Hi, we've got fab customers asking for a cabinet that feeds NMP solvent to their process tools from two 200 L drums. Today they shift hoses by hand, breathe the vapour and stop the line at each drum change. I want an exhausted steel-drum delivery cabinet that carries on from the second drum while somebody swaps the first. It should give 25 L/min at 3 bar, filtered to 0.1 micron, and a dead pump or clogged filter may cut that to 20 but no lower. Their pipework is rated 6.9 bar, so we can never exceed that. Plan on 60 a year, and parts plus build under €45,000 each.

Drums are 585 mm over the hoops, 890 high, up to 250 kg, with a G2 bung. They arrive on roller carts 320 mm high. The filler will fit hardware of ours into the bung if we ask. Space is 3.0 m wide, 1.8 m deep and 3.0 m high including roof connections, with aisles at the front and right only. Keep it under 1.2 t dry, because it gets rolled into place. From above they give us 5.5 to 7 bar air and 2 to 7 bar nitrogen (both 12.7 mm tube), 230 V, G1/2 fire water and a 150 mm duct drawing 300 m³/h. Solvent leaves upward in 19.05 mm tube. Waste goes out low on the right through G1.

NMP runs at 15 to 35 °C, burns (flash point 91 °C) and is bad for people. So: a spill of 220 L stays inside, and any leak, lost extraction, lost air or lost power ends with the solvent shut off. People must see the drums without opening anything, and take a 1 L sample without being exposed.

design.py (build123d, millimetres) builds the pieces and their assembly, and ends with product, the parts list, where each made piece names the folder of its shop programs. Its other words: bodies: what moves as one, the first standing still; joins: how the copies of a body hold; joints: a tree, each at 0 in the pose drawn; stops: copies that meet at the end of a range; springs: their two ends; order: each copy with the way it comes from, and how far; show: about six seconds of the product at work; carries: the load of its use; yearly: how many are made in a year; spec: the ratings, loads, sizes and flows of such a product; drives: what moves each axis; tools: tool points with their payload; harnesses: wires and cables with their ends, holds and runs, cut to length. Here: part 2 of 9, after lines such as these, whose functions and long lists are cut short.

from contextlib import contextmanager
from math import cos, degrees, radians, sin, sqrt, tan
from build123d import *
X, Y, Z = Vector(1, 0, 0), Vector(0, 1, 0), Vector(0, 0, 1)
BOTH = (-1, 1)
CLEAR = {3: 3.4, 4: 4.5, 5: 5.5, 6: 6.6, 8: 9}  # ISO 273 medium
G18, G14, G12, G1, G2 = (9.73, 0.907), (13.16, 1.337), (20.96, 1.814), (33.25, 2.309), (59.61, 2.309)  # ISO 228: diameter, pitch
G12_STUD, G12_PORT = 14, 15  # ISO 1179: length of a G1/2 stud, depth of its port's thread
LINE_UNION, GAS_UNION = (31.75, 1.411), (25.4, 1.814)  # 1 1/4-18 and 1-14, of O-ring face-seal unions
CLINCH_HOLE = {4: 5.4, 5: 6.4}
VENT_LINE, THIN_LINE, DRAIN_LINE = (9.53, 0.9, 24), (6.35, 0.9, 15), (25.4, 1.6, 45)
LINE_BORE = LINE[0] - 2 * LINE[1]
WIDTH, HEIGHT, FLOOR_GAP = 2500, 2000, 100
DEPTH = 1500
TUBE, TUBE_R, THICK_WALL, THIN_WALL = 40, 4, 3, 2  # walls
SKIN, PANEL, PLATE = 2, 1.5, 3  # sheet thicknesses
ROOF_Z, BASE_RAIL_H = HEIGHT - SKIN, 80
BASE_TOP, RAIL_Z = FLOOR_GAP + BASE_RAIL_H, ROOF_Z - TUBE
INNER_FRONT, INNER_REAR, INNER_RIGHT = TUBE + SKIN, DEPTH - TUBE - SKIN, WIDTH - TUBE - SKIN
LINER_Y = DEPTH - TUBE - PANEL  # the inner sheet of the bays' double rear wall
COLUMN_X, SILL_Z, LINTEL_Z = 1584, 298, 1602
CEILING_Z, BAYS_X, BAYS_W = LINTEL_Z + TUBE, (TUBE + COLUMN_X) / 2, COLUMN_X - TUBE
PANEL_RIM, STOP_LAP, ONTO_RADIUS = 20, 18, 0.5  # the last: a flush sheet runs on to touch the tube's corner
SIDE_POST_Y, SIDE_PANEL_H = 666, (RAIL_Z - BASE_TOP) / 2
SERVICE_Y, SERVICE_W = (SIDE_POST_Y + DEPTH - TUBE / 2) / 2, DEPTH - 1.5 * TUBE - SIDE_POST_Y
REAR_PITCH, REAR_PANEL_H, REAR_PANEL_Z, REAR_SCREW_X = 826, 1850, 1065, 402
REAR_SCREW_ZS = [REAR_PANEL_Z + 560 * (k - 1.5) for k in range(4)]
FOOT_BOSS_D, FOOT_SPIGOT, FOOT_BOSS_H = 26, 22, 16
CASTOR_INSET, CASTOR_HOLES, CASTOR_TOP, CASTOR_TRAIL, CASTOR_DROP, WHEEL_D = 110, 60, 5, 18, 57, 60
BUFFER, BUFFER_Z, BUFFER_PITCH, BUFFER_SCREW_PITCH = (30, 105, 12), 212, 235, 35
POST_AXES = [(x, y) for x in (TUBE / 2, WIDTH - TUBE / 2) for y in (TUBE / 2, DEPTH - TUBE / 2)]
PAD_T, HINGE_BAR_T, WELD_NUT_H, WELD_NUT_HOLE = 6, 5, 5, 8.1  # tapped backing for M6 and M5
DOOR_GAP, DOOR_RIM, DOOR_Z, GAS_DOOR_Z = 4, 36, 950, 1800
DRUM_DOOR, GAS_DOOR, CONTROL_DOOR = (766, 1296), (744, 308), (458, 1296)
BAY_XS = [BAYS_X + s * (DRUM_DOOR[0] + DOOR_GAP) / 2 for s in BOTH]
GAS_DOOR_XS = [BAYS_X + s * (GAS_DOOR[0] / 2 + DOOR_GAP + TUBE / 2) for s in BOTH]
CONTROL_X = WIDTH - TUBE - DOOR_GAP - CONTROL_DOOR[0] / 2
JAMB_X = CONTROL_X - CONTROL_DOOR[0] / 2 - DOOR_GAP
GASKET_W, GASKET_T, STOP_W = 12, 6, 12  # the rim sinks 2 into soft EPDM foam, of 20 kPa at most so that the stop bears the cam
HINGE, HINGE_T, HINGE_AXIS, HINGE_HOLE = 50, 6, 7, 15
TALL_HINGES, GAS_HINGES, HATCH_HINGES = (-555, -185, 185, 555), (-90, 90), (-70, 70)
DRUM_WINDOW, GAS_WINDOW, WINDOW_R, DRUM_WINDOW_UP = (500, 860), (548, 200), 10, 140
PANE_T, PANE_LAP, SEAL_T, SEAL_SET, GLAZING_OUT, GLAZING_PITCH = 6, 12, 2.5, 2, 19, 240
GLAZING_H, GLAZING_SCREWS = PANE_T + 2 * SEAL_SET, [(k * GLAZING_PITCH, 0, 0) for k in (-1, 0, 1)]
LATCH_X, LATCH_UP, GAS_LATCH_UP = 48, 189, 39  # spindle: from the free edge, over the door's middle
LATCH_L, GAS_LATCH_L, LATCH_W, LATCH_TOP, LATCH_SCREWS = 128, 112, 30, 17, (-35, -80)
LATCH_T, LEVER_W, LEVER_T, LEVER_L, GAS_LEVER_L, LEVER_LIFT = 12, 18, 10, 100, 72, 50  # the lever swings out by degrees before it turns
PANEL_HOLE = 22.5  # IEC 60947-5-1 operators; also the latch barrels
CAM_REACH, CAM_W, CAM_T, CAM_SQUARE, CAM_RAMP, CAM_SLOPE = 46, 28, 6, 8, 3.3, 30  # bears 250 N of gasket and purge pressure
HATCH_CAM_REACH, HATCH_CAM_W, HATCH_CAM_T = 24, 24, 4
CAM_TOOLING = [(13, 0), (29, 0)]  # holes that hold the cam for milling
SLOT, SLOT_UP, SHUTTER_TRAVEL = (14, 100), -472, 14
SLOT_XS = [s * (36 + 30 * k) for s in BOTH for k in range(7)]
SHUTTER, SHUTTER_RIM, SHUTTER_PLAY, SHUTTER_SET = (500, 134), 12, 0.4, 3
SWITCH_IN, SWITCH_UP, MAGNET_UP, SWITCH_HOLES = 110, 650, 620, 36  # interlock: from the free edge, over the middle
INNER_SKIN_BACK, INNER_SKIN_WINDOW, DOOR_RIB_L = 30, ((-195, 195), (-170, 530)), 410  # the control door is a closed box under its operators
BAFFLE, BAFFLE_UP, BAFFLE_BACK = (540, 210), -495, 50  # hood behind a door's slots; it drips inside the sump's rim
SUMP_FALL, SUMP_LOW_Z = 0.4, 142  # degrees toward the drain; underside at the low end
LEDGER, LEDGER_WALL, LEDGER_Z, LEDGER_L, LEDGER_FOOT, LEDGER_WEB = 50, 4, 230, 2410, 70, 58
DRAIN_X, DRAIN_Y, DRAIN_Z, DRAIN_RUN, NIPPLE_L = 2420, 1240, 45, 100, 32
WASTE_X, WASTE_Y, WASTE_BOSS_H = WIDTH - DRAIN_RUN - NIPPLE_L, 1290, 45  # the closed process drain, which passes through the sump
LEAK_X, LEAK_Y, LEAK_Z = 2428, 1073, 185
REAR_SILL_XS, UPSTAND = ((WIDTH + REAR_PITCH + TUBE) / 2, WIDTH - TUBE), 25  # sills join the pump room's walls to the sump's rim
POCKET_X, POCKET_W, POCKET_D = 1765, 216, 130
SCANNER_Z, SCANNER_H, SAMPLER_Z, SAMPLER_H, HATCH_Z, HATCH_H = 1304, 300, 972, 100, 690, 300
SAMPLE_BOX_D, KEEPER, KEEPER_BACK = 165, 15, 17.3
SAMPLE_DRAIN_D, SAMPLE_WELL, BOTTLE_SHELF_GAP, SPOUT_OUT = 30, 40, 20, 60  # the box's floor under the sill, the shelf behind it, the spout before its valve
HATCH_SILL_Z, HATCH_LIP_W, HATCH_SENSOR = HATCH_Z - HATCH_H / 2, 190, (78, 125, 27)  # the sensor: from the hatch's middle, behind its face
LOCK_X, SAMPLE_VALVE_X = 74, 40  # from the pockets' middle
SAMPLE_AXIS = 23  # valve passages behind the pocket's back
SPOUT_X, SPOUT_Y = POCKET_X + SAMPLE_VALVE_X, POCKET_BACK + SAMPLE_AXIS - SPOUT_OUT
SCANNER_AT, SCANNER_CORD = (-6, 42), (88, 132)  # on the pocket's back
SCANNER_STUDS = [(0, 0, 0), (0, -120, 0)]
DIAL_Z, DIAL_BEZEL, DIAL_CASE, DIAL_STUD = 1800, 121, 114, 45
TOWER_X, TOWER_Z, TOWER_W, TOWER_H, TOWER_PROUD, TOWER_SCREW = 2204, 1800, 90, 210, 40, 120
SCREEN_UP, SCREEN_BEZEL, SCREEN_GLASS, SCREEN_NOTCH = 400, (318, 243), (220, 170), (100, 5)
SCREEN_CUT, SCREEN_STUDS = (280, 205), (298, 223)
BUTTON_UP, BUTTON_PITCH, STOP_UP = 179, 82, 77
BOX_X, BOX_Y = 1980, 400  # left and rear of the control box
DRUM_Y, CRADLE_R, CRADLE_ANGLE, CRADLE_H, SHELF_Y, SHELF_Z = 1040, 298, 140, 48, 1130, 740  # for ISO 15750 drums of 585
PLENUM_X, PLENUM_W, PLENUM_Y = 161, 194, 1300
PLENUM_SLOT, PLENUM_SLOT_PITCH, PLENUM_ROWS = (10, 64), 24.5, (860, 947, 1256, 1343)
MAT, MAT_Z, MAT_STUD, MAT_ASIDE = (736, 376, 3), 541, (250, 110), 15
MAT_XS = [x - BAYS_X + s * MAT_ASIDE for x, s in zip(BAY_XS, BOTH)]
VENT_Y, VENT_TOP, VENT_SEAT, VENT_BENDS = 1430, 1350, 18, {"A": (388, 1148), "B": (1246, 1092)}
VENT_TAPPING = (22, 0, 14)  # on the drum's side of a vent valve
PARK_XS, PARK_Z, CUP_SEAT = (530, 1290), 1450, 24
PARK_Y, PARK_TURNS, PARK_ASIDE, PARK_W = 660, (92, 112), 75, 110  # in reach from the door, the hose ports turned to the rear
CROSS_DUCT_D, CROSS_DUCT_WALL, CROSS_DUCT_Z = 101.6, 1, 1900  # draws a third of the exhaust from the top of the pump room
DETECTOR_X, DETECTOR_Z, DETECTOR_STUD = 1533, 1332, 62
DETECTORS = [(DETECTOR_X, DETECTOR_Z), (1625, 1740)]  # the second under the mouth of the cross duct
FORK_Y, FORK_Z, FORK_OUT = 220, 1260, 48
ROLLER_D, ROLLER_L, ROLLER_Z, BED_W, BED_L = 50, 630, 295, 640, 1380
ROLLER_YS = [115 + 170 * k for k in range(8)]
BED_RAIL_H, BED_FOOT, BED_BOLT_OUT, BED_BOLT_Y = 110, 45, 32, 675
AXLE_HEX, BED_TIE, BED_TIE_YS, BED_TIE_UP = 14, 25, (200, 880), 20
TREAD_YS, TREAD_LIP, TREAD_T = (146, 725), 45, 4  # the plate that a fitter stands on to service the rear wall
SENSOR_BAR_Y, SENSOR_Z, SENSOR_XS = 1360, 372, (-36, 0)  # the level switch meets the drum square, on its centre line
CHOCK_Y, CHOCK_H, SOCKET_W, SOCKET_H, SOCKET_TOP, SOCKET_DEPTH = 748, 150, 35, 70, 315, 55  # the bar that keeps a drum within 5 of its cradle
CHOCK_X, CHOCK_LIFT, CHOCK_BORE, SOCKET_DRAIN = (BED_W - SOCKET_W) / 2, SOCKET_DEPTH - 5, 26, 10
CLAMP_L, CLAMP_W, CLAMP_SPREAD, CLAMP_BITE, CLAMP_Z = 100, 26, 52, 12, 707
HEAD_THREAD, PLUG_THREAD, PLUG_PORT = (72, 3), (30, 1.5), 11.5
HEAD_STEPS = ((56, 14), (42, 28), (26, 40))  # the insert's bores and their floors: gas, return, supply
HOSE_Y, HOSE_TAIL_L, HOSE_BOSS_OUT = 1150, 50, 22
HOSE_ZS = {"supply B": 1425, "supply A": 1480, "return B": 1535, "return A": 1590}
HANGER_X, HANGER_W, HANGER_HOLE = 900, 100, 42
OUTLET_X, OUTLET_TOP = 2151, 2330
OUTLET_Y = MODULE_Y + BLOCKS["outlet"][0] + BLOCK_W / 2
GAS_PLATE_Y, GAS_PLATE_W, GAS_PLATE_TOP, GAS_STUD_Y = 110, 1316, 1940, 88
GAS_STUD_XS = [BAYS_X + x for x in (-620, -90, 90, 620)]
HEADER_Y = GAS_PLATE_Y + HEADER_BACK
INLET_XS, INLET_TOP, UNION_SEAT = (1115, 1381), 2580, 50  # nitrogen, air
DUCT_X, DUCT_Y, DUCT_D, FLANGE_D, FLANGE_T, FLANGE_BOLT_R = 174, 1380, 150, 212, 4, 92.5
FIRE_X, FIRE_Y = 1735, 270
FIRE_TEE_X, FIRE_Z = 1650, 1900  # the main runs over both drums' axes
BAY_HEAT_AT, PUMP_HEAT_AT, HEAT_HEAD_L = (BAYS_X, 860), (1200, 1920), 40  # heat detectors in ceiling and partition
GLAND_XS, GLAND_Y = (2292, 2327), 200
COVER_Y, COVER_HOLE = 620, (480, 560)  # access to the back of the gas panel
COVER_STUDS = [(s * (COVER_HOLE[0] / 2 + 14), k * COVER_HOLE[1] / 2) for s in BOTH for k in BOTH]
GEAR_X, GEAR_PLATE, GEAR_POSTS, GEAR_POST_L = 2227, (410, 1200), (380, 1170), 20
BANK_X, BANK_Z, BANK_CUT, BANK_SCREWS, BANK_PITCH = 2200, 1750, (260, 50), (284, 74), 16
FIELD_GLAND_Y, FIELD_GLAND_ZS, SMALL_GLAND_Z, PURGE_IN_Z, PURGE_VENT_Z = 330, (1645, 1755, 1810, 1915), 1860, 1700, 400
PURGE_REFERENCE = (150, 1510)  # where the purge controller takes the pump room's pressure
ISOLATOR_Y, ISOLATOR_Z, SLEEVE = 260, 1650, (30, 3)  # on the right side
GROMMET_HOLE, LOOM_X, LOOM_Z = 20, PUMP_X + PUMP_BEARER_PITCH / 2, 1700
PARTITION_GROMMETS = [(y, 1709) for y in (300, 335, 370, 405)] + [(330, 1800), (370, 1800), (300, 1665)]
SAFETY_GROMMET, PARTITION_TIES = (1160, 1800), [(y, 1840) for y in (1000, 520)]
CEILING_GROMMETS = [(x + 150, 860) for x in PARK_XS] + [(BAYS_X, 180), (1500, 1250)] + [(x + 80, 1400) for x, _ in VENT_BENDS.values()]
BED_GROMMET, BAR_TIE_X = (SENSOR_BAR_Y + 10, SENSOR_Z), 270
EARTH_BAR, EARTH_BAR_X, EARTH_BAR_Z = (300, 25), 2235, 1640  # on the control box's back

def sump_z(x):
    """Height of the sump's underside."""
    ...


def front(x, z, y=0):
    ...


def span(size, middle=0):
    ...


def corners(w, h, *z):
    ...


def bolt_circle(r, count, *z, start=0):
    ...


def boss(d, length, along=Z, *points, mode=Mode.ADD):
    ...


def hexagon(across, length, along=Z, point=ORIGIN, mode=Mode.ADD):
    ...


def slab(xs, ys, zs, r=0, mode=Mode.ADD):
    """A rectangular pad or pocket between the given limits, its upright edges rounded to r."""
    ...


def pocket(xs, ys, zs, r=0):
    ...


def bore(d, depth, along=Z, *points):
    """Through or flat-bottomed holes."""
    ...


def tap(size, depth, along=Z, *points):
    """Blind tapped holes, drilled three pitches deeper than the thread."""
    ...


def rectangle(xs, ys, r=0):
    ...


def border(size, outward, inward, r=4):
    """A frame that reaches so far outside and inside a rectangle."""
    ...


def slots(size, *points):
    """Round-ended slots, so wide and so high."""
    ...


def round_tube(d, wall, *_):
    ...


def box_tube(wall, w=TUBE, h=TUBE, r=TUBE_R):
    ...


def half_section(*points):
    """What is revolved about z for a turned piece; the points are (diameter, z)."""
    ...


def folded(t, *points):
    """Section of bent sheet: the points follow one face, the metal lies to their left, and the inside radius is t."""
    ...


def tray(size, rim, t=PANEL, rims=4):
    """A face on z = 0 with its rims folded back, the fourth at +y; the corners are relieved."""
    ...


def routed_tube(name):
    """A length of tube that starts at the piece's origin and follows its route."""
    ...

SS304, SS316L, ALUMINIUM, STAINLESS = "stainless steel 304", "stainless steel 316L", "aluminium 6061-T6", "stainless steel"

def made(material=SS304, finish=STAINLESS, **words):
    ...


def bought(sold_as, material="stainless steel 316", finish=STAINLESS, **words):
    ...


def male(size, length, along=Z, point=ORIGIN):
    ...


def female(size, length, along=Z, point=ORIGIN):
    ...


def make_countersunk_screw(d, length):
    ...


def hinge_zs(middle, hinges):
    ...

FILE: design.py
@made(threads=[female(16, FOOT_BOSS_H + 6, -Z, (0, 0, FOOT_BOSS_H))])
def make_foot_boss():
    with BuildPart() as body:
        revolve(half_section((16, -6), (FOOT_SPIGOT, -6), (FOOT_SPIGOT, 0), (FOOT_BOSS_D, 0), (FOOT_BOSS_D, FOOT_BOSS_H), (16, FOOT_BOSS_H)), Axis.Z)
    return body.part


@bought("bolt-down levelling foot M16 x 100, base 90, 15 kN", grams=520, threads=[male(16, 85, Z, (0, 0, 40))])
def make_levelling_foot():
    with BuildPart() as foot:
        revolve(half_section((0, 0), (90, 0), (90, 4), (86, 6), (52, 6), (42, 18), (28, 26), (16, 26), (16, 124), (14, 125), (0, 125)), Axis.Z)
        hexagon(22, 14, Z, (0, 0, 26))
        bore(CLEAR[8], 6, Z, *bolt_circle(35, 2, start=90))  # for floor anchors
    return foot.part


CASTOR = "low swivel castor, wheel 60 x 45, 400 kg"


@bought(CASTOR, grams=240)
def make_castor_plate():
    with BuildPart() as plate:
        slab(span(80), span(80), (-CASTOR_TOP, 0), 8)
        boss(20, 20, -Z)
        boss(26, 2, -Z, (0, 0, -20))
        bore(CLEAR[8], CASTOR_TOP, -Z, *corners(CASTOR_HOLES, CASTOR_HOLES, 0))
    return plate.part


@bought(CASTOR, grams=380)
def make_castor_fork():
    with BuildPart() as fork:
        with BuildSketch(Plane.YZ) as cheek:
            Polygon((-30, -16), (CASTOR_TRAIL - 13, -CASTOR_DROP - 10), (CASTOR_TRAIL + 13, -CASTOR_DROP - 10), (32, -16), align=None)
            fillet(cheek.vertices().group_by(Axis.Y)[0], 8)
        extrude(amount=27, both=True)
        pocket(span(46), span(100), (-80, -20))
        boss(60, 16 - CASTOR_TOP, -Z, (0, 0, -CASTOR_TOP))
        boss(10, 58, X, (-29, CASTOR_TRAIL, -CASTOR_DROP))
        bore(20.1, 20, -Z)
        bore(19, 70, -Z, *corners(CASTOR_HOLES, CASTOR_HOLES, -CASTOR_TOP))
    return fork.part


@bought(CASTOR, "PA6", "grey plastic", grams=140)
def make_castor_wheel():
    with BuildPart() as wheel:
        Cylinder(WHEEL_D / 2, 45)
        fillet(wheel.edges().filter_by(GeomType.CIRCLE), 4)
        Hole(5.05)
    return wheel.part


# ======== Sump ========
def on_sump(x, y):
    return Pos(x, y, sump_z(x)) * Rot(0, SUMP_FALL, 0)


SUMP_FLOOR = [(x, sump_z(x) + SKIN) for x in (INNER_RIGHT, TUBE + SKIN)]


@made()
def make_sump():
    with BuildPart() as pan:
        section = folded(SKIN, (INNER_RIGHT, SILL_Z), *SUMP_FLOOR, (TUBE + SKIN, SILL_Z), (PANEL, SILL_Z))
        extrude(Plane.XZ.offset(-INNER_REAR) * section, INNER_REAR - INNER_FRONT, dir=-Y)
        with Locations(on_sump(DRAIN_X, DRAIN_Y), on_sump(WASTE_X, WASTE_Y)):
            Cylinder(15, 3 * SKIN, mode=Mode.SUBTRACT)
        fillet(pan.edges().filter_by(Axis.Z).group_by(Axis.X)[0], 3)  # clears the folds of the side panel
    return pan.part


@made()
def make_sump_wall():
    ends = (TUBE, WIDTH - TUBE)
    with BuildPart() as wall:
        with BuildSketch():
            Polygon(*[(x, sump_z(x)) for x in ends], *[(x, SILL_Z) for x in ends[::-1]], align=None)
        extrude(amount=-SKIN)
    return wall.part


@made()
def make_drain_boss():
    d, inside = DRAIN_LINE[0], 22
    with BuildPart() as body:
        revolve(half_section((inside, -10), (d, -10), (d, -3), (38, -3), (38, 0), (29.7, 0), (29.7, 1.8), (inside, 1.8)), Axis.Z)
    return body.part


@made(SS316L, threads=[female(G12, G12_PORT, -Z, (0, 0, WASTE_BOSS_H))])
def make_waste_boss():
    """Takes the process drains through the sump's floor."""
    d = DRAIN_LINE[0]
    with BuildPart() as body:
        revolve(half_section((LINE_BORE, -10), (d, -10), (d, -SKIN), (29.7, -SKIN), (29.7, SKIN), (38, SKIN), (38, WASTE_BOSS_H - 1), (36, WASTE_BOSS_H),
                             (LINE_BORE, WASTE_BOSS_H)), Axis.Z)
        tap(G12, G12_PORT, -Z, (0, 0, WASTE_BOSS_H))  # G1/2
    return body.part


@made(threads=[male(G1, 16, -Z, (0, 0, NIPPLE_L))])
def make_drain_nipple():
    d, inside = DRAIN_LINE[0], 22
    with BuildPart() as body:
        revolve(half_section((inside, 0), (d, 0), (d, 12), (G1[0], NIPPLE_L - 16), (G1[0], NIPPLE_L - 2), (G1[0] - 4, NIPPLE_L), (inside, NIPPLE_L)), Axis.Z)  # G1
    return body.part


@made()
def make_leak_bracket():
    reach = INNER_RIGHT - LEAK_X
    with BuildPart() as bracket:
        extrude(Plane.XZ * folded(SKIN, (-20, 0), (reach, 0), (reach, 40)), 20, both=True)
        bore(18.5, SKIN)
    return bracket.part


@made()
def make_column_sill():
    with BuildPart() as strip:
        slab((COLUMN_X + SKIN, JAMB_X - SKIN), (SKIN, TUBE), (-SKIN, 0), SKIN)
    return strip.part


@made()
def make_side_sill():
    rear_end = SIDE_POST_Y - TUBE / 2
    with BuildPart() as strip:
        slab((WIDTH - TUBE, WIDTH - PANEL), (TUBE + PANEL, rear_end - PANEL), (-SKIN, 0), SKIN)  # between the side panel's rims
        slab((WIDTH - TUBE, WIDTH - PANEL_RIM), (TUBE, rear_end), (-SKIN, 0))
    return strip.part


@made()
def make_rear_sill():
    left, right_end = REAR_SILL_XS
    with BuildPart() as strip:
        extrude(Plane.YZ.offset(left) * folded(SKIN, (DEPTH - TUBE, -SKIN), (DEPTH - 1, -SKIN), (DEPTH - 1, UPSTAND)), right_end - left, dir=X)
    return strip.part


@made()
def make_drip_lip():
    """On the pump room's rear panel; it sheds what runs down over the sill's upstand."""
    (left, right_end), edge = REAR_SILL_XS, UPSTAND + 5
    with BuildPart() as strip:
        extrude(Plane.YZ.offset(left + 2) * folded(PANEL, (DEPTH - 20, edge), (DEPTH, edge + 20), (DEPTH, edge + 40)), right_end - left - 4, dir=X)
    return strip.part


# ======== Shell ========
BUFFER_XS = [x + k * BUFFER_PITCH - s * 16 for x, s in zip(BAY_XS, BOTH) for k in (-1, 0, 1)]
BUFFER_SCREWS = [(0, k * BUFFER_SCREW_PITCH, 0) for k in (-1, 0, 1)]
HINGE_ON_COLUMN = COLUMN_X - DOOR_GAP / 2 + HINGE_HOLE
COLUMN_HINGES = {"Tall": (HINGE_ON_COLUMN, DOOR_Z, TALL_HINGES), "Gas": (HINGE_ON_COLUMN, GAS_DOOR_Z, GAS_HINGES),
                 "Hatch": (POCKET_X - POCKET_W / 2 - HINGE_HOLE, HATCH_Z, HATCH_HINGES)}
MAT_HOLES = [(s * MAT_STUD[0], MAT_STUD[1]) for s in BOTH]
LINER_STUDS = [(BAYS_X + x + u, MAT_Z + z) for x in MAT_XS for u, z in MAT_HOLES] + [(x, z + s * DETECTOR_STUD) for x, z in DETECTORS for s in BOTH]
REAR_SCREWS = [(s * REAR_SCREW_X, z - REAR_PANEL_Z, PANEL) for s in BOTH for z in REAR_SCREW_ZS]


def switch_studs(middle, size, hand):
    """Where a door's interlock switch sits on its stop frame; hand is the side of the hinges."""
    return [(middle - hand * (size[0] / 2 - SWITCH_IN) + s * SWITCH_HOLES / 2, DOOR_Z + SWITCH_UP, 0) for s in BOTH]


def doorway(middle, z, size):
    pocket(span(size[0] - 2 * STOP_W, middle), span(size[1] - 2 * STOP_W, z), (-SKIN, 0), 4)


@made()
def make_fascia():
    with BuildPart() as sheet:
        extrude(Plane.YZ * folded(SKIN, (TUBE, SILL_Z), (0, SILL_Z), (0, FLOOR_GAP), (TUBE + ONTO_RADIUS, FLOOR_GAP)), BAYS_W / 2, both=True)
        bore(CLEAR[6], SKIN, Y, *[(x - BAYS_X, 0, BUFFER_Z + up) for x in BUFFER_XS for _, up, _ in BUFFER_SCREWS])
    return sheet.part


@made()
def make_buffer_pad():
    with BuildPart() as pad:
        slab(span(BUFFER[0]), span(BUFFER[1]), (-PAD_T, 0), 2)
        bore(6, PAD_T, -Z, *BUFFER_SCREWS)
    return pad.part


@made("UHMW-PE", "white plastic")
def make_cart_buffer():
    with BuildPart() as strip:
        slab(span(BUFFER[0]), span(BUFFER[1]), (-BUFFER[2], 0))
        with Locations(*BUFFER_SCREWS):
            CounterSinkHole(CLEAR[6] / 2, 6.72, counter_sink_angle=90)  # ISO 10642 M6
    return strip.part


@made()
def make_column_front():
    with BuildPart() as sheet:
        section = folded(SKIN, (WIDTH - TUBE + ONTO_RADIUS, 0), (COLUMN_X, 0), (COLUMN_X, -TUBE))
        extrude(Plane.XZ.offset(-FLOOR_GAP) * section, ROOF_Z - FLOOR_GAP, dir=Y)
        pocket((JAMB_X, WIDTH), (SILL_Z, LINTEL_Z), (-SKIN, 0), SKIN)
        for z, h in ((SCANNER_Z, SCANNER_H), (SAMPLER_Z, SAMPLER_H), (HATCH_Z, HATCH_H)):
            pocket(span(POCKET_W, POCKET_X), span(h, z), (-SKIN, 0), 5)
        bore(DIAL_CASE + 1, SKIN, -Z, (POCKET_X, DIAL_Z, 0))
        bore(GROMMET_HOLE, SKIN, -Z, (TOWER_X, TOWER_Z, 0))
        bore(CLINCH_HOLE[4], SKIN, -Z, *[(TOWER_X, TOWER_Z + s * TOWER_SCREW, 0) for s in BOTH])
        bore(CLEAR[5], SKIN, -Z, *[(x, z, 0) for x, *row in COLUMN_HINGES.values() for z in hinge_zs(*row)])
    return sheet.part


@made()
def make_door_jamb():
    with BuildPart() as strip:
        extrude(folded(SKIN, (WIDTH - TUBE, SILL_Z), (JAMB_X, SILL_Z), (JAMB_X, LINTEL_Z), (WIDTH - TUBE, LINTEL_Z)), TUBE - SKIN, dir=-Z)
    return strip.part


def niche(h, depth):
    """Back and sides of a pocket in the column; the back's face lies on z = 0."""
    x = POCKET_W / 2
    extrude(Plane.XZ * folded(PANEL, (x, depth), (x, 0), (-x, 0), (-x, depth)), h / 2, both=True)


@made()
def make_scanner_pocket():
    with BuildPart() as sheet:
        niche(SCANNER_H, POCKET_D)
        bore(GROMMET_HOLE, PANEL, -Z, (*SCANNER_CORD, 0))
        bore(CLEAR[4], PANEL, -Z, *[Vector(SCANNER_AT) + p for p in SCANNER_STUDS])
    return sheet.part


@made()
def make_sampler_pocket():
    with BuildPart() as sheet:
        niche(SAMPLER_H, POCKET_D)
        bore(16.5, PANEL, -Z, *[(s * SAMPLE_VALVE_X, 0, 0) for s in BOTH])
    return sheet.part


@made()
def make_sample_box():
    with BuildPart() as sheet:
        niche(HATCH_H + SAMPLE_WELL, SAMPLE_BOX_D)
        extrude(slots((6, 50), *[(20 * k, 90) for k in range(-3, 4)]), -PANEL, mode=Mode.SUBTRACT)  # vapour is drawn off through the pump room
        bore(GROMMET_HOLE, PANEL, -Z, (HATCH_SENSOR[0], HATCH_SENSOR[1] + SAMPLE_WELL / 2, 0))
    return sheet.part


@made()
def make_pocket_lid():
    with BuildPart() as sheet:
        slab(span(POCKET_W + 2 * PANEL), (0, POCKET_D + PANEL), span(PANEL))
    return sheet.part


@made()
def make_sample_box_lid():
    with BuildPart() as sheet:
        slab(span(POCKET_W + 2 * PANEL), (0, SAMPLE_BOX_D + PANEL), span(PANEL))
        with Locations((SAMPLE_VALVE_X, POCKET_D + SAMPLE_AXIS)):
            Hole(4)  # for the spout
        with Locations((SAMPLE_VALVE_X, SPOUT_Y - SKIN)):
            Hole(SAMPLE_DRAIN_D / 2)  # a vent above; below, it drains 20 L/min to the sump before the well fills to the sill
    return sheet.part


@made()
def make_bottle_shelf():
    """A grating over the well; with no bottle on it, the spout's jet falls straight into the drain."""
    near, far = SKIN + BOTTLE_SHELF_GAP, SKIN + SAMPLE_BOX_D
    with BuildPart() as sheet:
        slab(span(POCKET_W), (near, far), (-SKIN, 0), 3)
        bore(40, SKIN, -Z, (SAMPLE_VALVE_X, SPOUT_Y, 0))
        xs = [x for x in range(-80, 81, 20) if abs(x - SAMPLE_VALVE_X) > 20]
        extrude(slots((10, 110), *[(x, (near + far) / 2) for x in xs]), -SKIN, mode=Mode.SUBTRACT)
    return sheet.part


@made()
def make_hatch_keeper():
    with BuildPart() as tube:
        extrude(box_tube(PANEL, KEEPER, KEEPER, 2), 40, both=True)
    return tube.part


@made()
def make_left_panel():
    with BuildPart() as sheet:
        tray((DEPTH - 2 * TUBE, SIDE_PANEL_H), PANEL_RIM)
    return sheet.part


@made()
def make_right_panel():
    with BuildPart() as sheet:
        tray((SIDE_POST_Y - 1.5 * TUBE, SIDE_PANEL_H), PANEL_RIM)
    return sheet.part


@made()
def make_isolator_panel():
    with BuildPart() as sheet:
        add(make_right_panel())
        bore(PANEL_HOLE, PANEL, -Z, (ISOLATOR_Y - (SIDE_POST_Y + TUBE / 2) / 2, ISOLATOR_Z - RAIL_Z + SIDE_PANEL_H / 2, 0))
    return sheet.part


@made()
def make_isolator_sleeve():  # seals the way from the control box to the side panel
    with BuildPart() as tube:
        extrude(round_tube(*SLEEVE), WIDTH - PANEL - INNER_RIGHT)
    return tube.part


@made()
def make_transom_panel():
    with BuildPart() as sheet:
        tray((SERVICE_W, RAIL_Z - CEILING_Z), PANEL_RIM)
    return sheet.part


@made()
def make_service_sill():
    with BuildPart() as sheet:
        extrude(Plane.XZ * folded(SKIN, (-PANEL_RIM, BASE_TOP), (0, BASE_TOP), (0, SILL_Z), (-TUBE, SILL_Z)), SERVICE_W / 2, both=True)
    return sheet.part


@made()
def make_rear_panel():
    with BuildPart() as sheet:
        slab(span(REAR_PITCH - 2), span(REAR_PANEL_H), (0, PANEL), 4)
        bore(6, PANEL, -Z, *REAR_SCREWS)
    return sheet.part


@made()
def make_roof():
    with BuildPart() as sheet:
        slab((0, WIDTH), (0, DEPTH), (0, SKIN), TUBE_R)
        bore(DUCT_D - 2 * PANEL, SKIN, Z, (DUCT_X, DUCT_Y, 0))
        bore(18.3, SKIN, Z, *POST_AXES)
        bore(GAS_UNION[0] + 0.3, SKIN, Z, *[(x, HEADER_Y, 0) for x in INLET_XS])
        bore(24.3, SKIN, Z, (OUTLET_X, OUTLET_Y, 0), (FIRE_X, FIRE_Y, 0))
        bore(20.5, SKIN, Z, *[(x, GLAND_Y, 0) for x in GLAND_XS])
        for x in BAY_XS:
            pocket(span(COVER_HOLE[0], x), span(COVER_HOLE[1], COVER_Y), (0, SKIN), 20)
            bore(5, SKIN, Z, *[(x + u, COVER_Y + v, 0) for u, v in COVER_STUDS])
    return sheet.part


@made()
def make_roof_cover():
    with BuildPart() as sheet:
        slab(*[span(size + 52) for size in COVER_HOLE], (0, PANEL), 10)
        bore(6, PANEL, Z, *COVER_STUDS)
    return sheet.part


@made()
def make_bay_liner():
    with BuildPart() as sheet:
        slab((TUBE, (WIDTH + REAR_PITCH) / 2), (SILL_Z, ROOF_Z), (-PANEL, 0))
        bore(5, PANEL, -Z, *[(x, z, 0) for x, z in LINER_STUDS])
        bore(8, PANEL, -Z, (BAYS_X, RAIL_Z + TUBE / 2, 0))  # vents the roof beam while it is welded
    return sheet.part


@made()
def make_partition():
    with BuildPart() as sheet:
        slab((INNER_FRONT, LINER_Y), (SILL_Z, ROOF_Z), (0, SKIN))
        slab((INNER_FRONT, INNER_REAR), (LEDGER_Z, SILL_Z), (0, SKIN))  # between the sump's walls
        bore(24.3, SKIN, Z, *[(HOSE_Y, z, 0) for z in HOSE_ZS.values()])
        bore(19.4, SKIN, Z, (DRUM_Y, FIRE_Z, 0))
        bore(CROSS_DUCT_D - 2 * CROSS_DUCT_WALL, SKIN, Z, (DUCT_Y, CROSS_DUCT_Z, 0))
        bore(18.5, SKIN, Z, (*PUMP_HEAT_AT, 0))
        bore(GROMMET_HOLE, SKIN, Z, *[(y, z, 0) for y, z in PARTITION_GROMMETS + [BED_GROMMET, SAFETY_GROMMET]])
    return sheet.part


@made()
def make_bay_ceiling():
    with BuildPart() as sheet:
        slab((PANEL, COLUMN_X), (INNER_FRONT, LINER_Y), (0, SKIN), 3)
        pocket(span(PLENUM_W + 0.4, PLENUM_X), (PLENUM_Y - 0.2, DEPTH), (0, SKIN), 3)
        bore(5, SKIN, Z, *[(x, GAS_STUD_Y, 0) for x in GAS_STUD_XS])
        bore(GROMMET_HOLE, SKIN, Z, *[(x, y, 0) for x, y in CEILING_GROMMETS])
        bore(24.3, SKIN, Z, *[(x, DRUM_Y, 0) for x in BAY_XS])
        bore(18.5, SKIN, Z, (*BAY_HEAT_AT, 0))
    return sheet.part


@made()
def make_drum_door_stop():
    with BuildPart() as sheet:
        slab((TUBE - STOP_LAP, COLUMN_X + SKIN), (SILL_Z, CEILING_Z), (-SKIN, 0))
        for x, hand in zip(BAY_XS, BOTH):
            doorway(x, DOOR_Z, DRUM_DOOR)
            bore(5, SKIN, -Z, *switch_studs(x, DRUM_DOOR, hand))
    return sheet.part


@made()
def make_gas_door_stop():
    with BuildPart() as sheet:
        slab((TUBE - STOP_LAP, COLUMN_X + SKIN), (CEILING_Z, ROOF_Z), (-SKIN, 0))
        pocket((0, TUBE), (RAIL_Z, HEIGHT), (-SKIN, 0))
        for x in GAS_DOOR_XS:
            doorway(x, GAS_DOOR_Z, GAS_DOOR)
    return sheet.part


@made()
def make_service_door_stop():
    with BuildPart() as sheet:
        slab(span(SERVICE_W + 2 * STOP_LAP, SERVICE_Y), (SILL_Z, LINTEL_Z + STOP_LAP), (-SKIN, 0))
        doorway(SERVICE_Y, DOOR_Z, DRUM_DOOR)
        bore(5, SKIN, -Z, *switch_studs(SERVICE_Y, DRUM_DOOR, 1))
    return sheet.part


@made()
def make_control_box_front():
    with BuildPart() as sheet:
        slab((BOX_X, WIDTH - TUBE + STOP_LAP), (SILL_Z, ROOF_Z), (-SKIN, 0))
        pocket((WIDTH - TUBE, WIDTH), (RAIL_Z, HEIGHT), (-SKIN, 0))
        doorway(CONTROL_X, DOOR_Z, CONTROL_DOOR)
        bore(5, SKIN, -Z, *switch_studs(CONTROL_X, CONTROL_DOOR, 1))
        bore(GROMMET_HOLE, SKIN, -Z, (TOWER_X, TOWER_Z, 0))
    return sheet.part


@made()
def make_control_box():
    with BuildPart() as sheet:
        section = folded(PANEL, (INNER_RIGHT, BOX_Y), (BOX_X, BOX_Y), (BOX_X, INNER_FRONT))
        extrude(Pos(0, 0, SILL_Z + SKIN) * section, ROOF_Z - SILL_Z - SKIN, dir=Z)
        extrude(front(BANK_X, BANK_Z, BOX_Y) * rectangle(*map(span, BANK_CUT), 4), PANEL, dir=-Y, mode=Mode.SUBTRACT)
        bore(CLEAR[5], PANEL, -Y, *[(BANK_X + x, BOX_Y, BANK_Z + z) for x, z in corners(*BANK_SCREWS)])
        bore(10.1, PANEL, -Y, *[(GEAR_X + x, BOX_Y, DOOR_Z + z) for x, z in corners(*GEAR_POSTS)])
        bore(32.5, PANEL, X, *[(BOX_X, FIELD_GLAND_Y, z) for z in FIELD_GLAND_ZS])
        bore(20.5, PANEL, X, (BOX_X, *PURGE_REFERENCE), *[(BOX_X, FIELD_GLAND_Y, z) for z in (SMALL_GLAND_Z, PURGE_IN_Z, PURGE_VENT_Z)])
    return sheet.part


@made()
def make_control_box_side():
    with BuildPart() as sheet:
        slab((INNER_FRONT, BOX_Y - PANEL), (SILL_Z + SKIN, ROOF_Z), (-PANEL, 0))
        bore(PANEL_HOLE, PANEL, -Z, (ISOLATOR_Y, ISOLATOR_Z, 0))
    return sheet.part


@made()
def make_control_box_floor():
    with BuildPart() as sheet:
        slab((BOX_X, INNER_RIGHT), (INNER_FRONT, BOX_Y), (0, SKIN))
    return sheet.part


@made(threads=[female(6, 12, -Z, (0, 0, GEAR_POST_L))])
def make_spacer_post():
    with BuildPart() as post:
        revolve(half_section((0, -PANEL), (10, -PANEL), (10, 0), (20, 0), (20, GEAR_POST_L), (0, GEAR_POST_L)), Axis.Z)
        tap(6, 12, -Z, (0, 0, GEAR_POST_L))
    return post.part


@made()
def make_earth_bar():
    with BuildPart() as bar:
        slab(*map(span, EARTH_BAR), (0, PLATE), 3)
    return bar.part

# ======== Drum bays ========
@made()
def make_exhaust_plenum():
    x, depth = PLENUM_W / 2, LINER_Y - PLENUM_Y
    with BuildPart() as sheet:
        extrude(Pos(0, 0, SHELF_Z + SKIN) * folded(PANEL, (-x, depth), (-x, 0), (x, 0), (x, depth)), ROOF_Z - SHELF_Z - SKIN, dir=Z)
        intake = slots(PLENUM_SLOT, *[(k * PLENUM_SLOT_PITCH, z) for k in range(-3, 4) for z in PLENUM_ROWS])
        extrude(Plane.XZ * intake, PANEL, dir=Y, mode=Mode.SUBTRACT)
        bore(12.2, PANEL, -X, *[(x, VENT_Y - PLENUM_Y, z) for _, z in VENT_BENDS.values()])
        bore(12.2, PANEL, -X, (x, DUCT_Y - PLENUM_Y, GAS_DOOR_Z))  # tapping of the draught switch
        bore(CROSS_DUCT_D - 2 * CROSS_DUCT_WALL, PANEL, -X, (x, DUCT_Y - PLENUM_Y, CROSS_DUCT_Z))
    return sheet.part


@made()
def make_cross_duct():
    with BuildPart() as tube:
        extrude(round_tube(CROSS_DUCT_D, CROSS_DUCT_WALL), COLUMN_X - PLENUM_X - PLENUM_W / 2)
    return tube.part


@made()
def make_cradle_shelf():
    with BuildPart() as sheet:
        slab((PANEL, COLUMN_X), (SHELF_Y, LINER_Y), (0, SKIN), 3)
        bore(2 * CRADLE_R, SKIN, Z, *[(x, DRUM_Y, 0) for x in BAY_XS])
    return sheet.part


@made()
def make_cradle_band():
    with BuildPart() as strip:
        revolve(Plane.XZ * rectangle((CRADLE_R, CRADLE_R + SKIN), (-CRADLE_H, 0)), Axis.Z, CRADLE_ANGLE)
    return strip.part


@bought("static earthing clamp with carbide teeth and its lead, a spring clip", "stainless steel 304", grams=140)
def make_earthing_clamp():
    pivot, tip = 34, CLAMP_SPREAD / 2
    half = [(SKIN / 2, -2), (4, -2), (13, 20), (12, pivot + 8), (tip, CLAMP_L), (tip - 9, CLAMP_L), (4, pivot + 10), (6, 20), (SKIN / 2, 2)]
    with BuildPart() as clamp:
        with BuildSketch():
            Polygon(*half, align=None)
            mirror(about=Plane.YZ)
            with Locations((0, pivot)):
                Circle(8)  # pin and torsion spring
        extrude(amount=CLAMP_W / 2, both=True)
    return clamp.part


@made("PP ESD", "black plastic")
def make_splash_mat():
    with BuildPart() as sheet:
        slab(span(MAT[0]), span(MAT[1]), (0, MAT[2]), 5)
        extrude(slots((7, CLEAR[5]), *MAT_HOLES), MAT[2], mode=Mode.SUBTRACT)
    return sheet.part


@made()
def make_vent_stay():
    reach = LINER_Y - VENT_Y
    with BuildPart() as tab:
        extrude(Plane.YZ * folded(SKIN, (-4, 0), (reach, 0), (reach, 30)), 10, both=True)
        extrude(slots((9.6, 29.6), (0, -10)), SKIN, mode=Mode.SUBTRACT)
    return tab.part


@bought("drum breather valve, vents at 0.1 bar and admits at -10 mbar, Kv 1.2, FFKM seats, 3/8 in to 10 mm tube nuts, Rp1/8 gauge port", grams=140,
        threads=[female(G18, 8, -X, VENT_TAPPING)])
def make_vent_valve():
    with BuildPart() as valve:
        hexagon(17, 16, Z, (0, 0, -12))
        revolve(half_section((0, 4), (22, 4), (22, 28), (17, 32), (17, 42), (0, 42)), Axis.Z)
        boss(16, VENT_TAPPING[0], -X, VENT_TAPPING)
        bore(VENT_LINE[0], 12, -Z)
        Hole(3.8)
        bore(G18[0], 8, -X, VENT_TAPPING)
        bore(4, VENT_TAPPING[0], -X, VENT_TAPPING)
    return valve.part


@bought("weld-on wall union with a 3/8 in tube nut", SS316L)
def make_vent_union():
    with BuildPart() as body:
        revolve(half_section((0, -PANEL), (12, -PANEL), (12, 0), (28, 0), (28, 3), (14, 5), (14, 14), (0, 14)), Axis.Z)
        compression_port(VENT_LINE, Z, -Z * PANEL, 14, VENT_SEAT + PANEL)
    return body.part


@made()
def make_parking_bracket():
    """Hangs from the ceiling, clear of a drum that rolls in under it."""
    top = CEILING_Z - PARK_Z + CUP_SEAT - PLATE
    with BuildPart() as bracket:
        extrude(Plane.YZ * folded(PLATE, (42, 0), (-PARK_ASIDE, 0), (-PARK_ASIDE, top), (42, top)), PARK_W / 2, both=True)
        bore(62.3, PLATE, -Z)
    return bracket.part


@made(threads=[male(HEAD_THREAD, 20, -Z)])
def make_parking_cup():
    d, inside = HEAD_THREAD[0], HEAD_STEPS[0][0]
    with BuildPart() as cup:
        revolve(half_section((0, -58), (60, -58), (62, -57), (62, -CUP_SEAT), (d - 5, -CUP_SEAT), (d, -20), (d, -2), (d - 4, 0),
                             (inside + 2, 0), (inside, -2), (inside, -54), (0, -54)), Axis.Z)
    return cup.part


@made()
def make_lance_fork():
    with BuildPart() as fork:
        extrude(Plane.XZ * folded(PLATE, (42, 0), (-FORK_OUT, 0), (-FORK_OUT, -50)), 45, both=True)
        bore(G2[0] + 3, PLATE, -Z)
        pocket((0, 50), span(30), (-PLATE, 0))
    return fork.part


@made()
def make_hose_hanger():
    with BuildPart() as hanger:
        extrude(Plane.XZ * folded(SKIN, (30, 0), (0, 0), (0, -196)), HANGER_W / 2, both=True)
        bore(HANGER_HOLE, SKIN, X, *[(0, 0, HOSE_ZS[hose] - CEILING_Z) for hose in ("supply A", "return A")])
    return hanger.part


def grommet(hole):
    revolve(half_section((hole - 5, -4), (hole, -4), (hole + 1.2, -SKIN), (hole, -SKIN), (hole, 0), (hole + 6, 0), (hole + 4, 2), (hole - 5, 2)), Axis.Z)


@bought("open grommet for a 42 hole", "rubber EPDM", "black rubber")
def make_hose_grommet():
    with BuildPart() as ring:
        grommet(HANGER_HOLE)
    return ring.part


def bed_rail(side):
    """A channel whose flanges point to that side in x."""
    points = [(side * 20, BED_RAIL_H), (0, BED_RAIL_H), (0, 0), (side * BED_FOOT, 0)]
    extrude(Plane.XZ * folded(PLATE, *points[::side]), BED_L / 2, both=True)
    for y in ROLLER_YS:
        hexagon(AXLE_HEX + 0.2, PLATE, X * side, (0, y - DEPTH / 2, ROLLER_Z - LEDGER_Z), Mode.SUBTRACT)
    bore(7, PLATE, Z, *[(side * BED_BOLT_OUT, s * BED_BOLT_Y, 0) for s in BOTH])


@made()
def make_left_bed_rail():
    with BuildPart() as rail:
        bed_rail(-1)
    return rail.part


@made()
def make_right_bed_rail():
    with BuildPart() as rail:
        bed_rail(1)
    return rail.part


@made()
def make_sensor_bar():
    with BuildPart() as bar:
        extrude(Plane.YZ * folded(PLATE, (0, 22), (0, -110), (35, -110)), BED_W / 2, both=True)
        bore(18.5, PLATE, Y, *[(x, 0, 0) for x in SENSOR_XS])
        bore(6, PLATE, Y, *[(x, 0, z) for x, z in corners(2 * BAR_TIE_X, 16)])  # for cable ties
    return bar.part


@made()
def make_chock_socket():
    with BuildPart() as socket:
        slab(span(SOCKET_W), span(SOCKET_W), (-SOCKET_H, 0))
        bore(CHOCK_BORE, SOCKET_DEPTH, -Z)
        Hole(SOCKET_DRAIN / 2)
    return socket.part


@made()
def make_drum_chock():
    with BuildPart() as tube:
        routed_tube("Drum chock")
    return tube.part


@made()
def make_bed_tie():
    with BuildPart() as tube:
        extrude(Plane.YZ * box_tube(THIN_WALL, BED_TIE, BED_TIE), BED_W / 2, both=True)
    return tube.part


ROLLER = "stainless conveyor roller 50 x 2 for 640 between frames, sealed ball bearings, spring-loaded 14 hexagon axle, 160 kg"
ROLLER_HUB = 16


@bought(ROLLER, SS304, grams=1700)
def make_roller():
    with BuildPart() as tube:
        Cylinder(ROLLER_D / 2, ROLLER_L)
        Cylinder(ROLLER_D / 2 - THIN_WALL, ROLLER_L - 2 * ROLLER_HUB, mode=Mode.SUBTRACT)
        Hole(10.05)
    return tube.part


@bought(ROLLER, SS304, grams=900)
def make_roller_axle():
    with BuildPart() as axle:
        hexagon(AXLE_HEX, BED_W + 24, Z, (0, 0, -BED_W / 2 - 12))
        for s in BOTH:
            boss(20, 25, -Z * s, (0, 0, s * BED_W / 2))
            boss(26, 4, -Z * s, (0, 0, s * (ROLLER_L / 2 - ROLLER_HUB - 0.05)))
    return axle.part


@made("aluminium 5052-H32", "aluminium")
def make_tread_plate():
    """Lies on a bed's rails over the front rollers, located by its lips, and is lifted out to roll a drum."""
    near, far = TREAD_YS
    with BuildPart() as plate:
        extrude(Plane.YZ * folded(TREAD_T, (near, -TREAD_LIP), (near, 0), (far, 0), (far, -TREAD_LIP)), BED_W / 2 - 1, both=True)
        slab(span(BED_W + 44), (near + 3 * TREAD_T, far - 3 * TREAD_T), (0, TREAD_T), 5)
        grip = slots((24, 90), *[(100 * i, (near + far) / 2 + 170 * j) for i in range(-2, 3) for j in (-1, 0, 1)])  # for soles, fingers and drips
        extrude(grip, TREAD_T, mode=Mode.SUBTRACT)
    return plate.part


# ======== Doors ========
def glazing_bars(window):
    """Places of the bars that fence a pane in: over and under it, and beside a tall one."""
    w, h = window
    sides = [(0, h), (90, w)] if h > w else [(0, h)]
    return [Rot(0, 0, turn) * Pos(0, s * (size / 2 + GLAZING_OUT)) for turn, size in sides for s in BOTH]


def glazing_points(window):
    return [(place * Pos(p)).position for place in glazing_bars(window) for p in GLAZING_SCREWS]


def door_leaf(size, hand, hinges=TALL_HINGES, latch_up=LATCH_UP):
    """A folded door, pierced for its hinges (on the side hand) and its latch."""
    tray(size, DOOR_RIM)
    bore(CLEAR[5], PANEL, -Z, *[(hand * ((size[0] + DOOR_GAP) / 2 - HINGE_HOLE), y, 0) for y in hinge_zs(0, hinges)])
    x = -hand * (size[0] / 2 - LATCH_X)
    bore(PANEL_HOLE, PANEL, -Z, (x, latch_up, 0))
    bore(CLEAR[4], PANEL, -Z, *[(x, latch_up + y, 0) for y in LATCH_SCREWS])


def intake_slots():
    extrude(slots(SLOT, *[(x, SLOT_UP) for x in SLOT_XS]), -PANEL, mode=Mode.SUBTRACT)
    extrude(slots((SHUTTER_TRAVEL + 6, 6.4), (0, SLOT_UP)), -PANEL, mode=Mode.SUBTRACT)


def drum_door(hand):
    door_leaf(DRUM_DOOR, hand)
    pocket(span(DRUM_WINDOW[0]), span(DRUM_WINDOW[1], DRUM_WINDOW_UP), (-PANEL, 0), WINDOW_R)
    intake_slots()


def gas_door(hand):
    door_leaf(GAS_DOOR, hand, GAS_HINGES, GAS_LATCH_UP)
    pocket(*map(span, GAS_WINDOW), (-PANEL, 0), WINDOW_R)


@made()
def make_left_drum_door():
    with BuildPart() as door:
        drum_door(-1)
    return door.part


@made()
def make_right_drum_door():
    with BuildPart() as door:
        drum_door(1)
    return door.part


@made()
def make_left_gas_door():
    with BuildPart() as door:
        gas_door(-1)
    return door.part


@made()
def make_right_gas_door():
    with BuildPart() as door:
        gas_door(1)
    return door.part


@made()
def make_service_door():
    with BuildPart() as door:
        door_leaf(DRUM_DOOR, 1)
        intake_slots()
    return door.part


@made()
def make_control_door():
    with BuildPart() as door:
        door_leaf(CONTROL_DOOR, 1)
        pocket(span(SCREEN_CUT[0]), span(SCREEN_CUT[1], SCREEN_UP), (-PANEL, 0), 2)
        bore(CLEAR[4], PANEL, -Z, *[(x, SCREEN_UP + y, 0) for x, y in corners(*SCREEN_STUDS)])
        bore(PANEL_HOLE, PANEL, -Z, (0, STOP_UP, 0), *[(k * BUTTON_PITCH, BUTTON_UP, 0) for k in (-1, 0, 1)])
    return door.part


@made()
def make_door_inner_skin():
    """Welded inside the control door's rims; at the purge's 200 Pa no corner lifts more than 1 of the gasket's 2."""
    x = SWITCH_IN - CONTROL_DOOR[0] / 2
    with BuildPart() as sheet:
        slab(*[span(size - 2 * PANEL) for size in CONTROL_DOOR], (-PANEL, 0), 3)
        pocket(*INNER_SKIN_WINDOW, (-PANEL, 0), 10)
        pocket(span(SWITCH_HOLES + 30, x), span(30, MAGNET_UP), (-PANEL, 0), 5)
        bore(40, PANEL, -Z, *[(120 * k, up, 0) for k in (-1, 0, 1) for up in (-590, -240)])  # the purge sweeps the hollow
    return sheet.part


@made()
def make_door_rib():  # closes the box under the inner skin's window
    with BuildPart() as strip:
        slab(span(DOOR_RIB_L), (-INNER_SKIN_BACK, -PANEL), (0, PLATE))
    return strip.part


@made()
def make_splash_baffle():
    """Open only downward, so that no jet from the pumps or a drum finds the slots."""
    with BuildPart() as hood:
        tray(BAFFLE, BAFFLE_BACK - PANEL, rims=3)
    return hood.part


@made()
def make_sample_hatch():
    with BuildPart() as door:
        slab(span(POCKET_W - 2), span(HATCH_H - 2), (-SKIN, 0), 4)
        bore(CLEAR[5], SKIN, -Z, *[(HINGE_HOLE - POCKET_W / 2, y, 0) for y in hinge_zs(0, HATCH_HINGES)])
        bore(18.3, SKIN, -Z, (LOCK_X, 0, 0))
    return door.part


@made()
def make_hatch_drip_lip():  # sheds splashes into the well
    with BuildPart() as strip:
        extrude(Plane.YZ * folded(PANEL, (36, 0), (20, 0), (8, -12)), HATCH_LIP_W / 2, both=True)
    return strip.part


def hinge_bar(hinges):
    """A tapped strip that backs a whole row of hinges, and stiffens the sheet between them."""
    slab(span(18), span(2 * hinges[-1] + HINGE), (-HINGE_BAR_T, 0), 2)
    bore(5, HINGE_BAR_T, -Z, *[(0, y, 0) for y in hinge_zs(0, hinges)])


@made()
def make_tall_hinge_bar():
    with BuildPart() as bar:
        hinge_bar(TALL_HINGES)
    return bar.part


@made()
def make_gas_hinge_bar():
    with BuildPart() as bar:
        hinge_bar(GAS_HINGES)
    return bar.part


@made()
def make_hatch_hinge_bar():
    with BuildPart() as bar:
        hinge_bar(HATCH_HINGES)
    return bar.part


def tongue(reach, w, t):
    extrude(slots((reach + w / 2, w), ((reach - w / 2) / 2, 0)), -t)
    pocket(span(CAM_SQUARE + 0.2), span(CAM_SQUARE + 0.2), (-t, 0))


@made()
def make_latch_cam():
    with BuildPart() as cam:
        tongue(CAM_REACH, CAM_W, CAM_T)
        face = cam.faces().sort_by(Axis.Z)[-1]  # a ramp all round it draws the door onto its gasket
        chamfer(face.outer_wire().edges(), CAM_RAMP / tan(radians(CAM_SLOPE)), CAM_RAMP, reference=face)
        bore(CLEAR[5], CAM_T, -Z, *CAM_TOOLING)
    return cam.part


@made()
def make_hatch_cam():
    with BuildPart() as cam:
        tongue(HATCH_CAM_REACH, HATCH_CAM_W, HATCH_CAM_T)
    return cam.part


@made()
def make_drum_window_frame():
    with BuildPart() as frame:
        extrude(border(DRUM_WINDOW, GLAZING_OUT + 8, 0, WINDOW_R), -SKIN)
        bore(CLEAR[5], SKIN, -Z, *glazing_points(DRUM_WINDOW))
    return frame.part


@made()
def make_gas_window_frame():
    with BuildPart() as frame:
        extrude(border(GAS_WINDOW, GLAZING_OUT + 8, 0, WINDOW_R), -SKIN)
        bore(CLEAR[5], SKIN, -Z, *glazing_points(GAS_WINDOW))
    return frame.part


@made("rubber EPDM", "black rubber")
def make_drum_window_seal():
    with BuildPart() as seal:
        extrude(border(DRUM_WINDOW, PANE_LAP, -2, WINDOW_R), -SEAL_T)
    return seal.part


@made("rubber EPDM", "black rubber")
def make_gas_window_seal():
    with BuildPart() as seal:
        extrude(border(GAS_WINDOW, PANE_LAP, -2, WINDOW_R), -SEAL_T)
    return seal.part


@made()
def make_glazing_bar():
    with BuildPart() as bar:
        slab(span(2 * GLAZING_PITCH + 20), span(GLAZING_H), (-GLAZING_H, 0))
        bore(5, GLAZING_H, -Z, *GLAZING_SCREWS)
    return bar.part


@made()
def make_magnet_block():
    with BuildPart() as bar:
        slab(span(SWITCH_HOLES + 16), span(GLAZING_H), (-GLAZING_H, 0))
        bore(5, GLAZING_H, -Z, *[(x, 0, 0) for x in span(SWITCH_HOLES)])
    return bar.part


@made()
def make_air_shutter():
    w, y = SHUTTER[0], SHUTTER[1] / 2
    with BuildPart() as slide:
        extrude(Plane.YZ * folded(PANEL, (y, -SHUTTER_RIM), (y, 0), (-y, 0), (-y, -SHUTTER_RIM)), w / 2, both=True)
        extrude(slots(SLOT, *[(x + SHUTTER_TRAVEL / 2, 0) for x in SLOT_XS]), -PANEL, mode=Mode.SUBTRACT)
        bore(6, PANEL, -Z)
    return slide.part


@made()
def make_shutter_guide():
    deep = SHUTTER_RIM + PANEL
    with BuildPart() as guide:
        extrude(Plane.YZ * folded(PANEL, (0, 0), (0, -deep), (-11, -deep)), SHUTTER[0] / 2 - 20, both=True)
    return guide.part


@made("foam", "black rubber")
def make_drum_door_gasket():
    with BuildPart() as gasket:
        extrude(border(DRUM_DOOR, PANEL, GASKET_W - PANEL), GASKET_T)
    return gasket.part


@made("foam", "black rubber")
def make_gas_door_gasket():
    with BuildPart() as gasket:
        extrude(border(GAS_DOOR, PANEL, GASKET_W - PANEL), GASKET_T)
    return gasket.part


@made("foam", "black rubber")
def make_control_door_gasket():
    with BuildPart() as gasket:
        extrude(border(CONTROL_DOOR, PANEL, GASKET_W - PANEL), GASKET_T)
    return gasket.part


def hinge_leaf(side):
    slab((0, side * HINGE / 2), span(HINGE), (0, HINGE_T), 4)
    boss(13, HINGE, Y, (0, -HINGE / 2, HINGE_AXIS))
    with Locations(*[(side * HINGE_HOLE, s * HINGE_HOLE, HINGE_T) for s in BOTH]):
        CounterSinkHole(CLEAR[5] / 2, 5.6, counter_sink_angle=90)


@bought("die-cast butt hinge 50 x 50", "zinc", "black paint")
def make_hinge_frame_leaf():
    with BuildPart() as leaf:
        hinge_leaf(1)
        pocket(span(14.4), span(20.2), (0, 14))
        boss(6, HINGE, Y, (0, -HINGE / 2, HINGE_AXIS))
    return leaf.part


@bought("die-cast butt hinge 50 x 50", "zinc", "black paint")
def make_hinge_door_leaf():
    with BuildPart() as leaf:
        hinge_leaf(-1)
        for s in BOTH:
            pocket(span(14.4), (s * 10, s * HINGE), (0, 14))
        bore(6.1, HINGE, Y, (0, -HINGE / 2, HINGE_AXIS))
    return leaf.part


@bought("ISO10642 M5x14")
def make_hinge_screw():
    return make_countersunk_screw(5, 14)


def latch_body(length, lever):
    """The escutcheon; its recess keeps the folded lever from turning."""
    floor = LATCH_T - LEVER_T / 2
    slab(span(LATCH_W), (LATCH_TOP - length, LATCH_TOP), (0, LATCH_T), 5)
    chamfer(edges().group_by(Axis.Z)[-1], 1.5)
    boss(22, 30, -Z)
    Hole(6.05)
    pocket(span(LEVER_W + 0.6), (-lever - 3, 0), (floor, LATCH_T), 2)
    bore(26, LATCH_T, Z, (0, 0, floor - 1))
    bore(4, floor, Z, *[(0, y, 0) for y in LATCH_SCREWS])


def spindle(top, seat, cam_t):
    """A latch's spindle, with the square and the tapped hole that carry its cam."""
    boss(12, top + seat, -Z, (0, 0, top))
    slab(span(CAM_SQUARE), span(CAM_SQUARE), (-seat - cam_t + 0.2, -seat))
    bore(5, 12, Z, (0, 0, -seat - cam_t))


def latch_hub():
    spindle(LATCH_T - 3, INNER_FRONT, CAM_T)
    boss(LEVER_T - 2, 12, X, (-6, 0, LATCH_T))
    boss(4, LEVER_W, X, (-LEVER_W / 2, 0, LATCH_T))


def latch_lever(length):
    slab(span(LEVER_W), (-length, 0), span(LEVER_T, LATCH_T))
    fillet(edges().filter_by(Axis.Z).group_by(Axis.Y)[0], 3)
    boss(LEVER_T, LEVER_W, X, (-LEVER_W / 2, 0, LATCH_T))
    pocket(span(12.2), span(16), (0, LATCH_T + LEVER_T / 2 - 0.8))
    bore(4.1, LEVER_W, X, (-LEVER_W / 2, 0, LATCH_T))


LATCH, GAS_LATCH = "quarter-turn swing handle latch 128", "quarter-turn swing handle latch 112, with key and push button"
LATCH_THREADS = [female(4, LATCH_T - LEVER_T / 2, Z, (0, y, 0)) for y in LATCH_SCREWS]
SPINDLE_THREAD = [female(5, 11.8, Z, (0, 0, 0.2 - INNER_FRONT - CAM_T))]


@bought(LATCH, "zinc", "chrome", threads=LATCH_THREADS)
def make_latch_body():
    with BuildPart() as body:
        latch_body(LATCH_L, LEVER_L)
    return body.part


@bought(LATCH, "zinc", "chrome", threads=SPINDLE_THREAD)
def make_latch_hub():
    with BuildPart() as hub:
        latch_hub()
    return hub.part


@bought(LATCH, "zinc", "chrome")
def make_latch_lever():
    with BuildPart() as lever:
        latch_lever(LEVER_L)
    return lever.part


@bought(GAS_LATCH, "zinc", "chrome", threads=LATCH_THREADS)
def make_gas_latch_body():
    with BuildPart() as body:
        latch_body(GAS_LATCH_L, GAS_LEVER_L)
        slab(span(LEVER_W), span(10, -GAS_LEVER_L - 11), (LATCH_T, LATCH_T + 3), 2)  # the push button
    return body.part


@bought(GAS_LATCH, "zinc", "chrome", threads=SPINDLE_THREAD)
def make_gas_latch_hub():
    with BuildPart() as hub:
        latch_hub()
    return hub.part
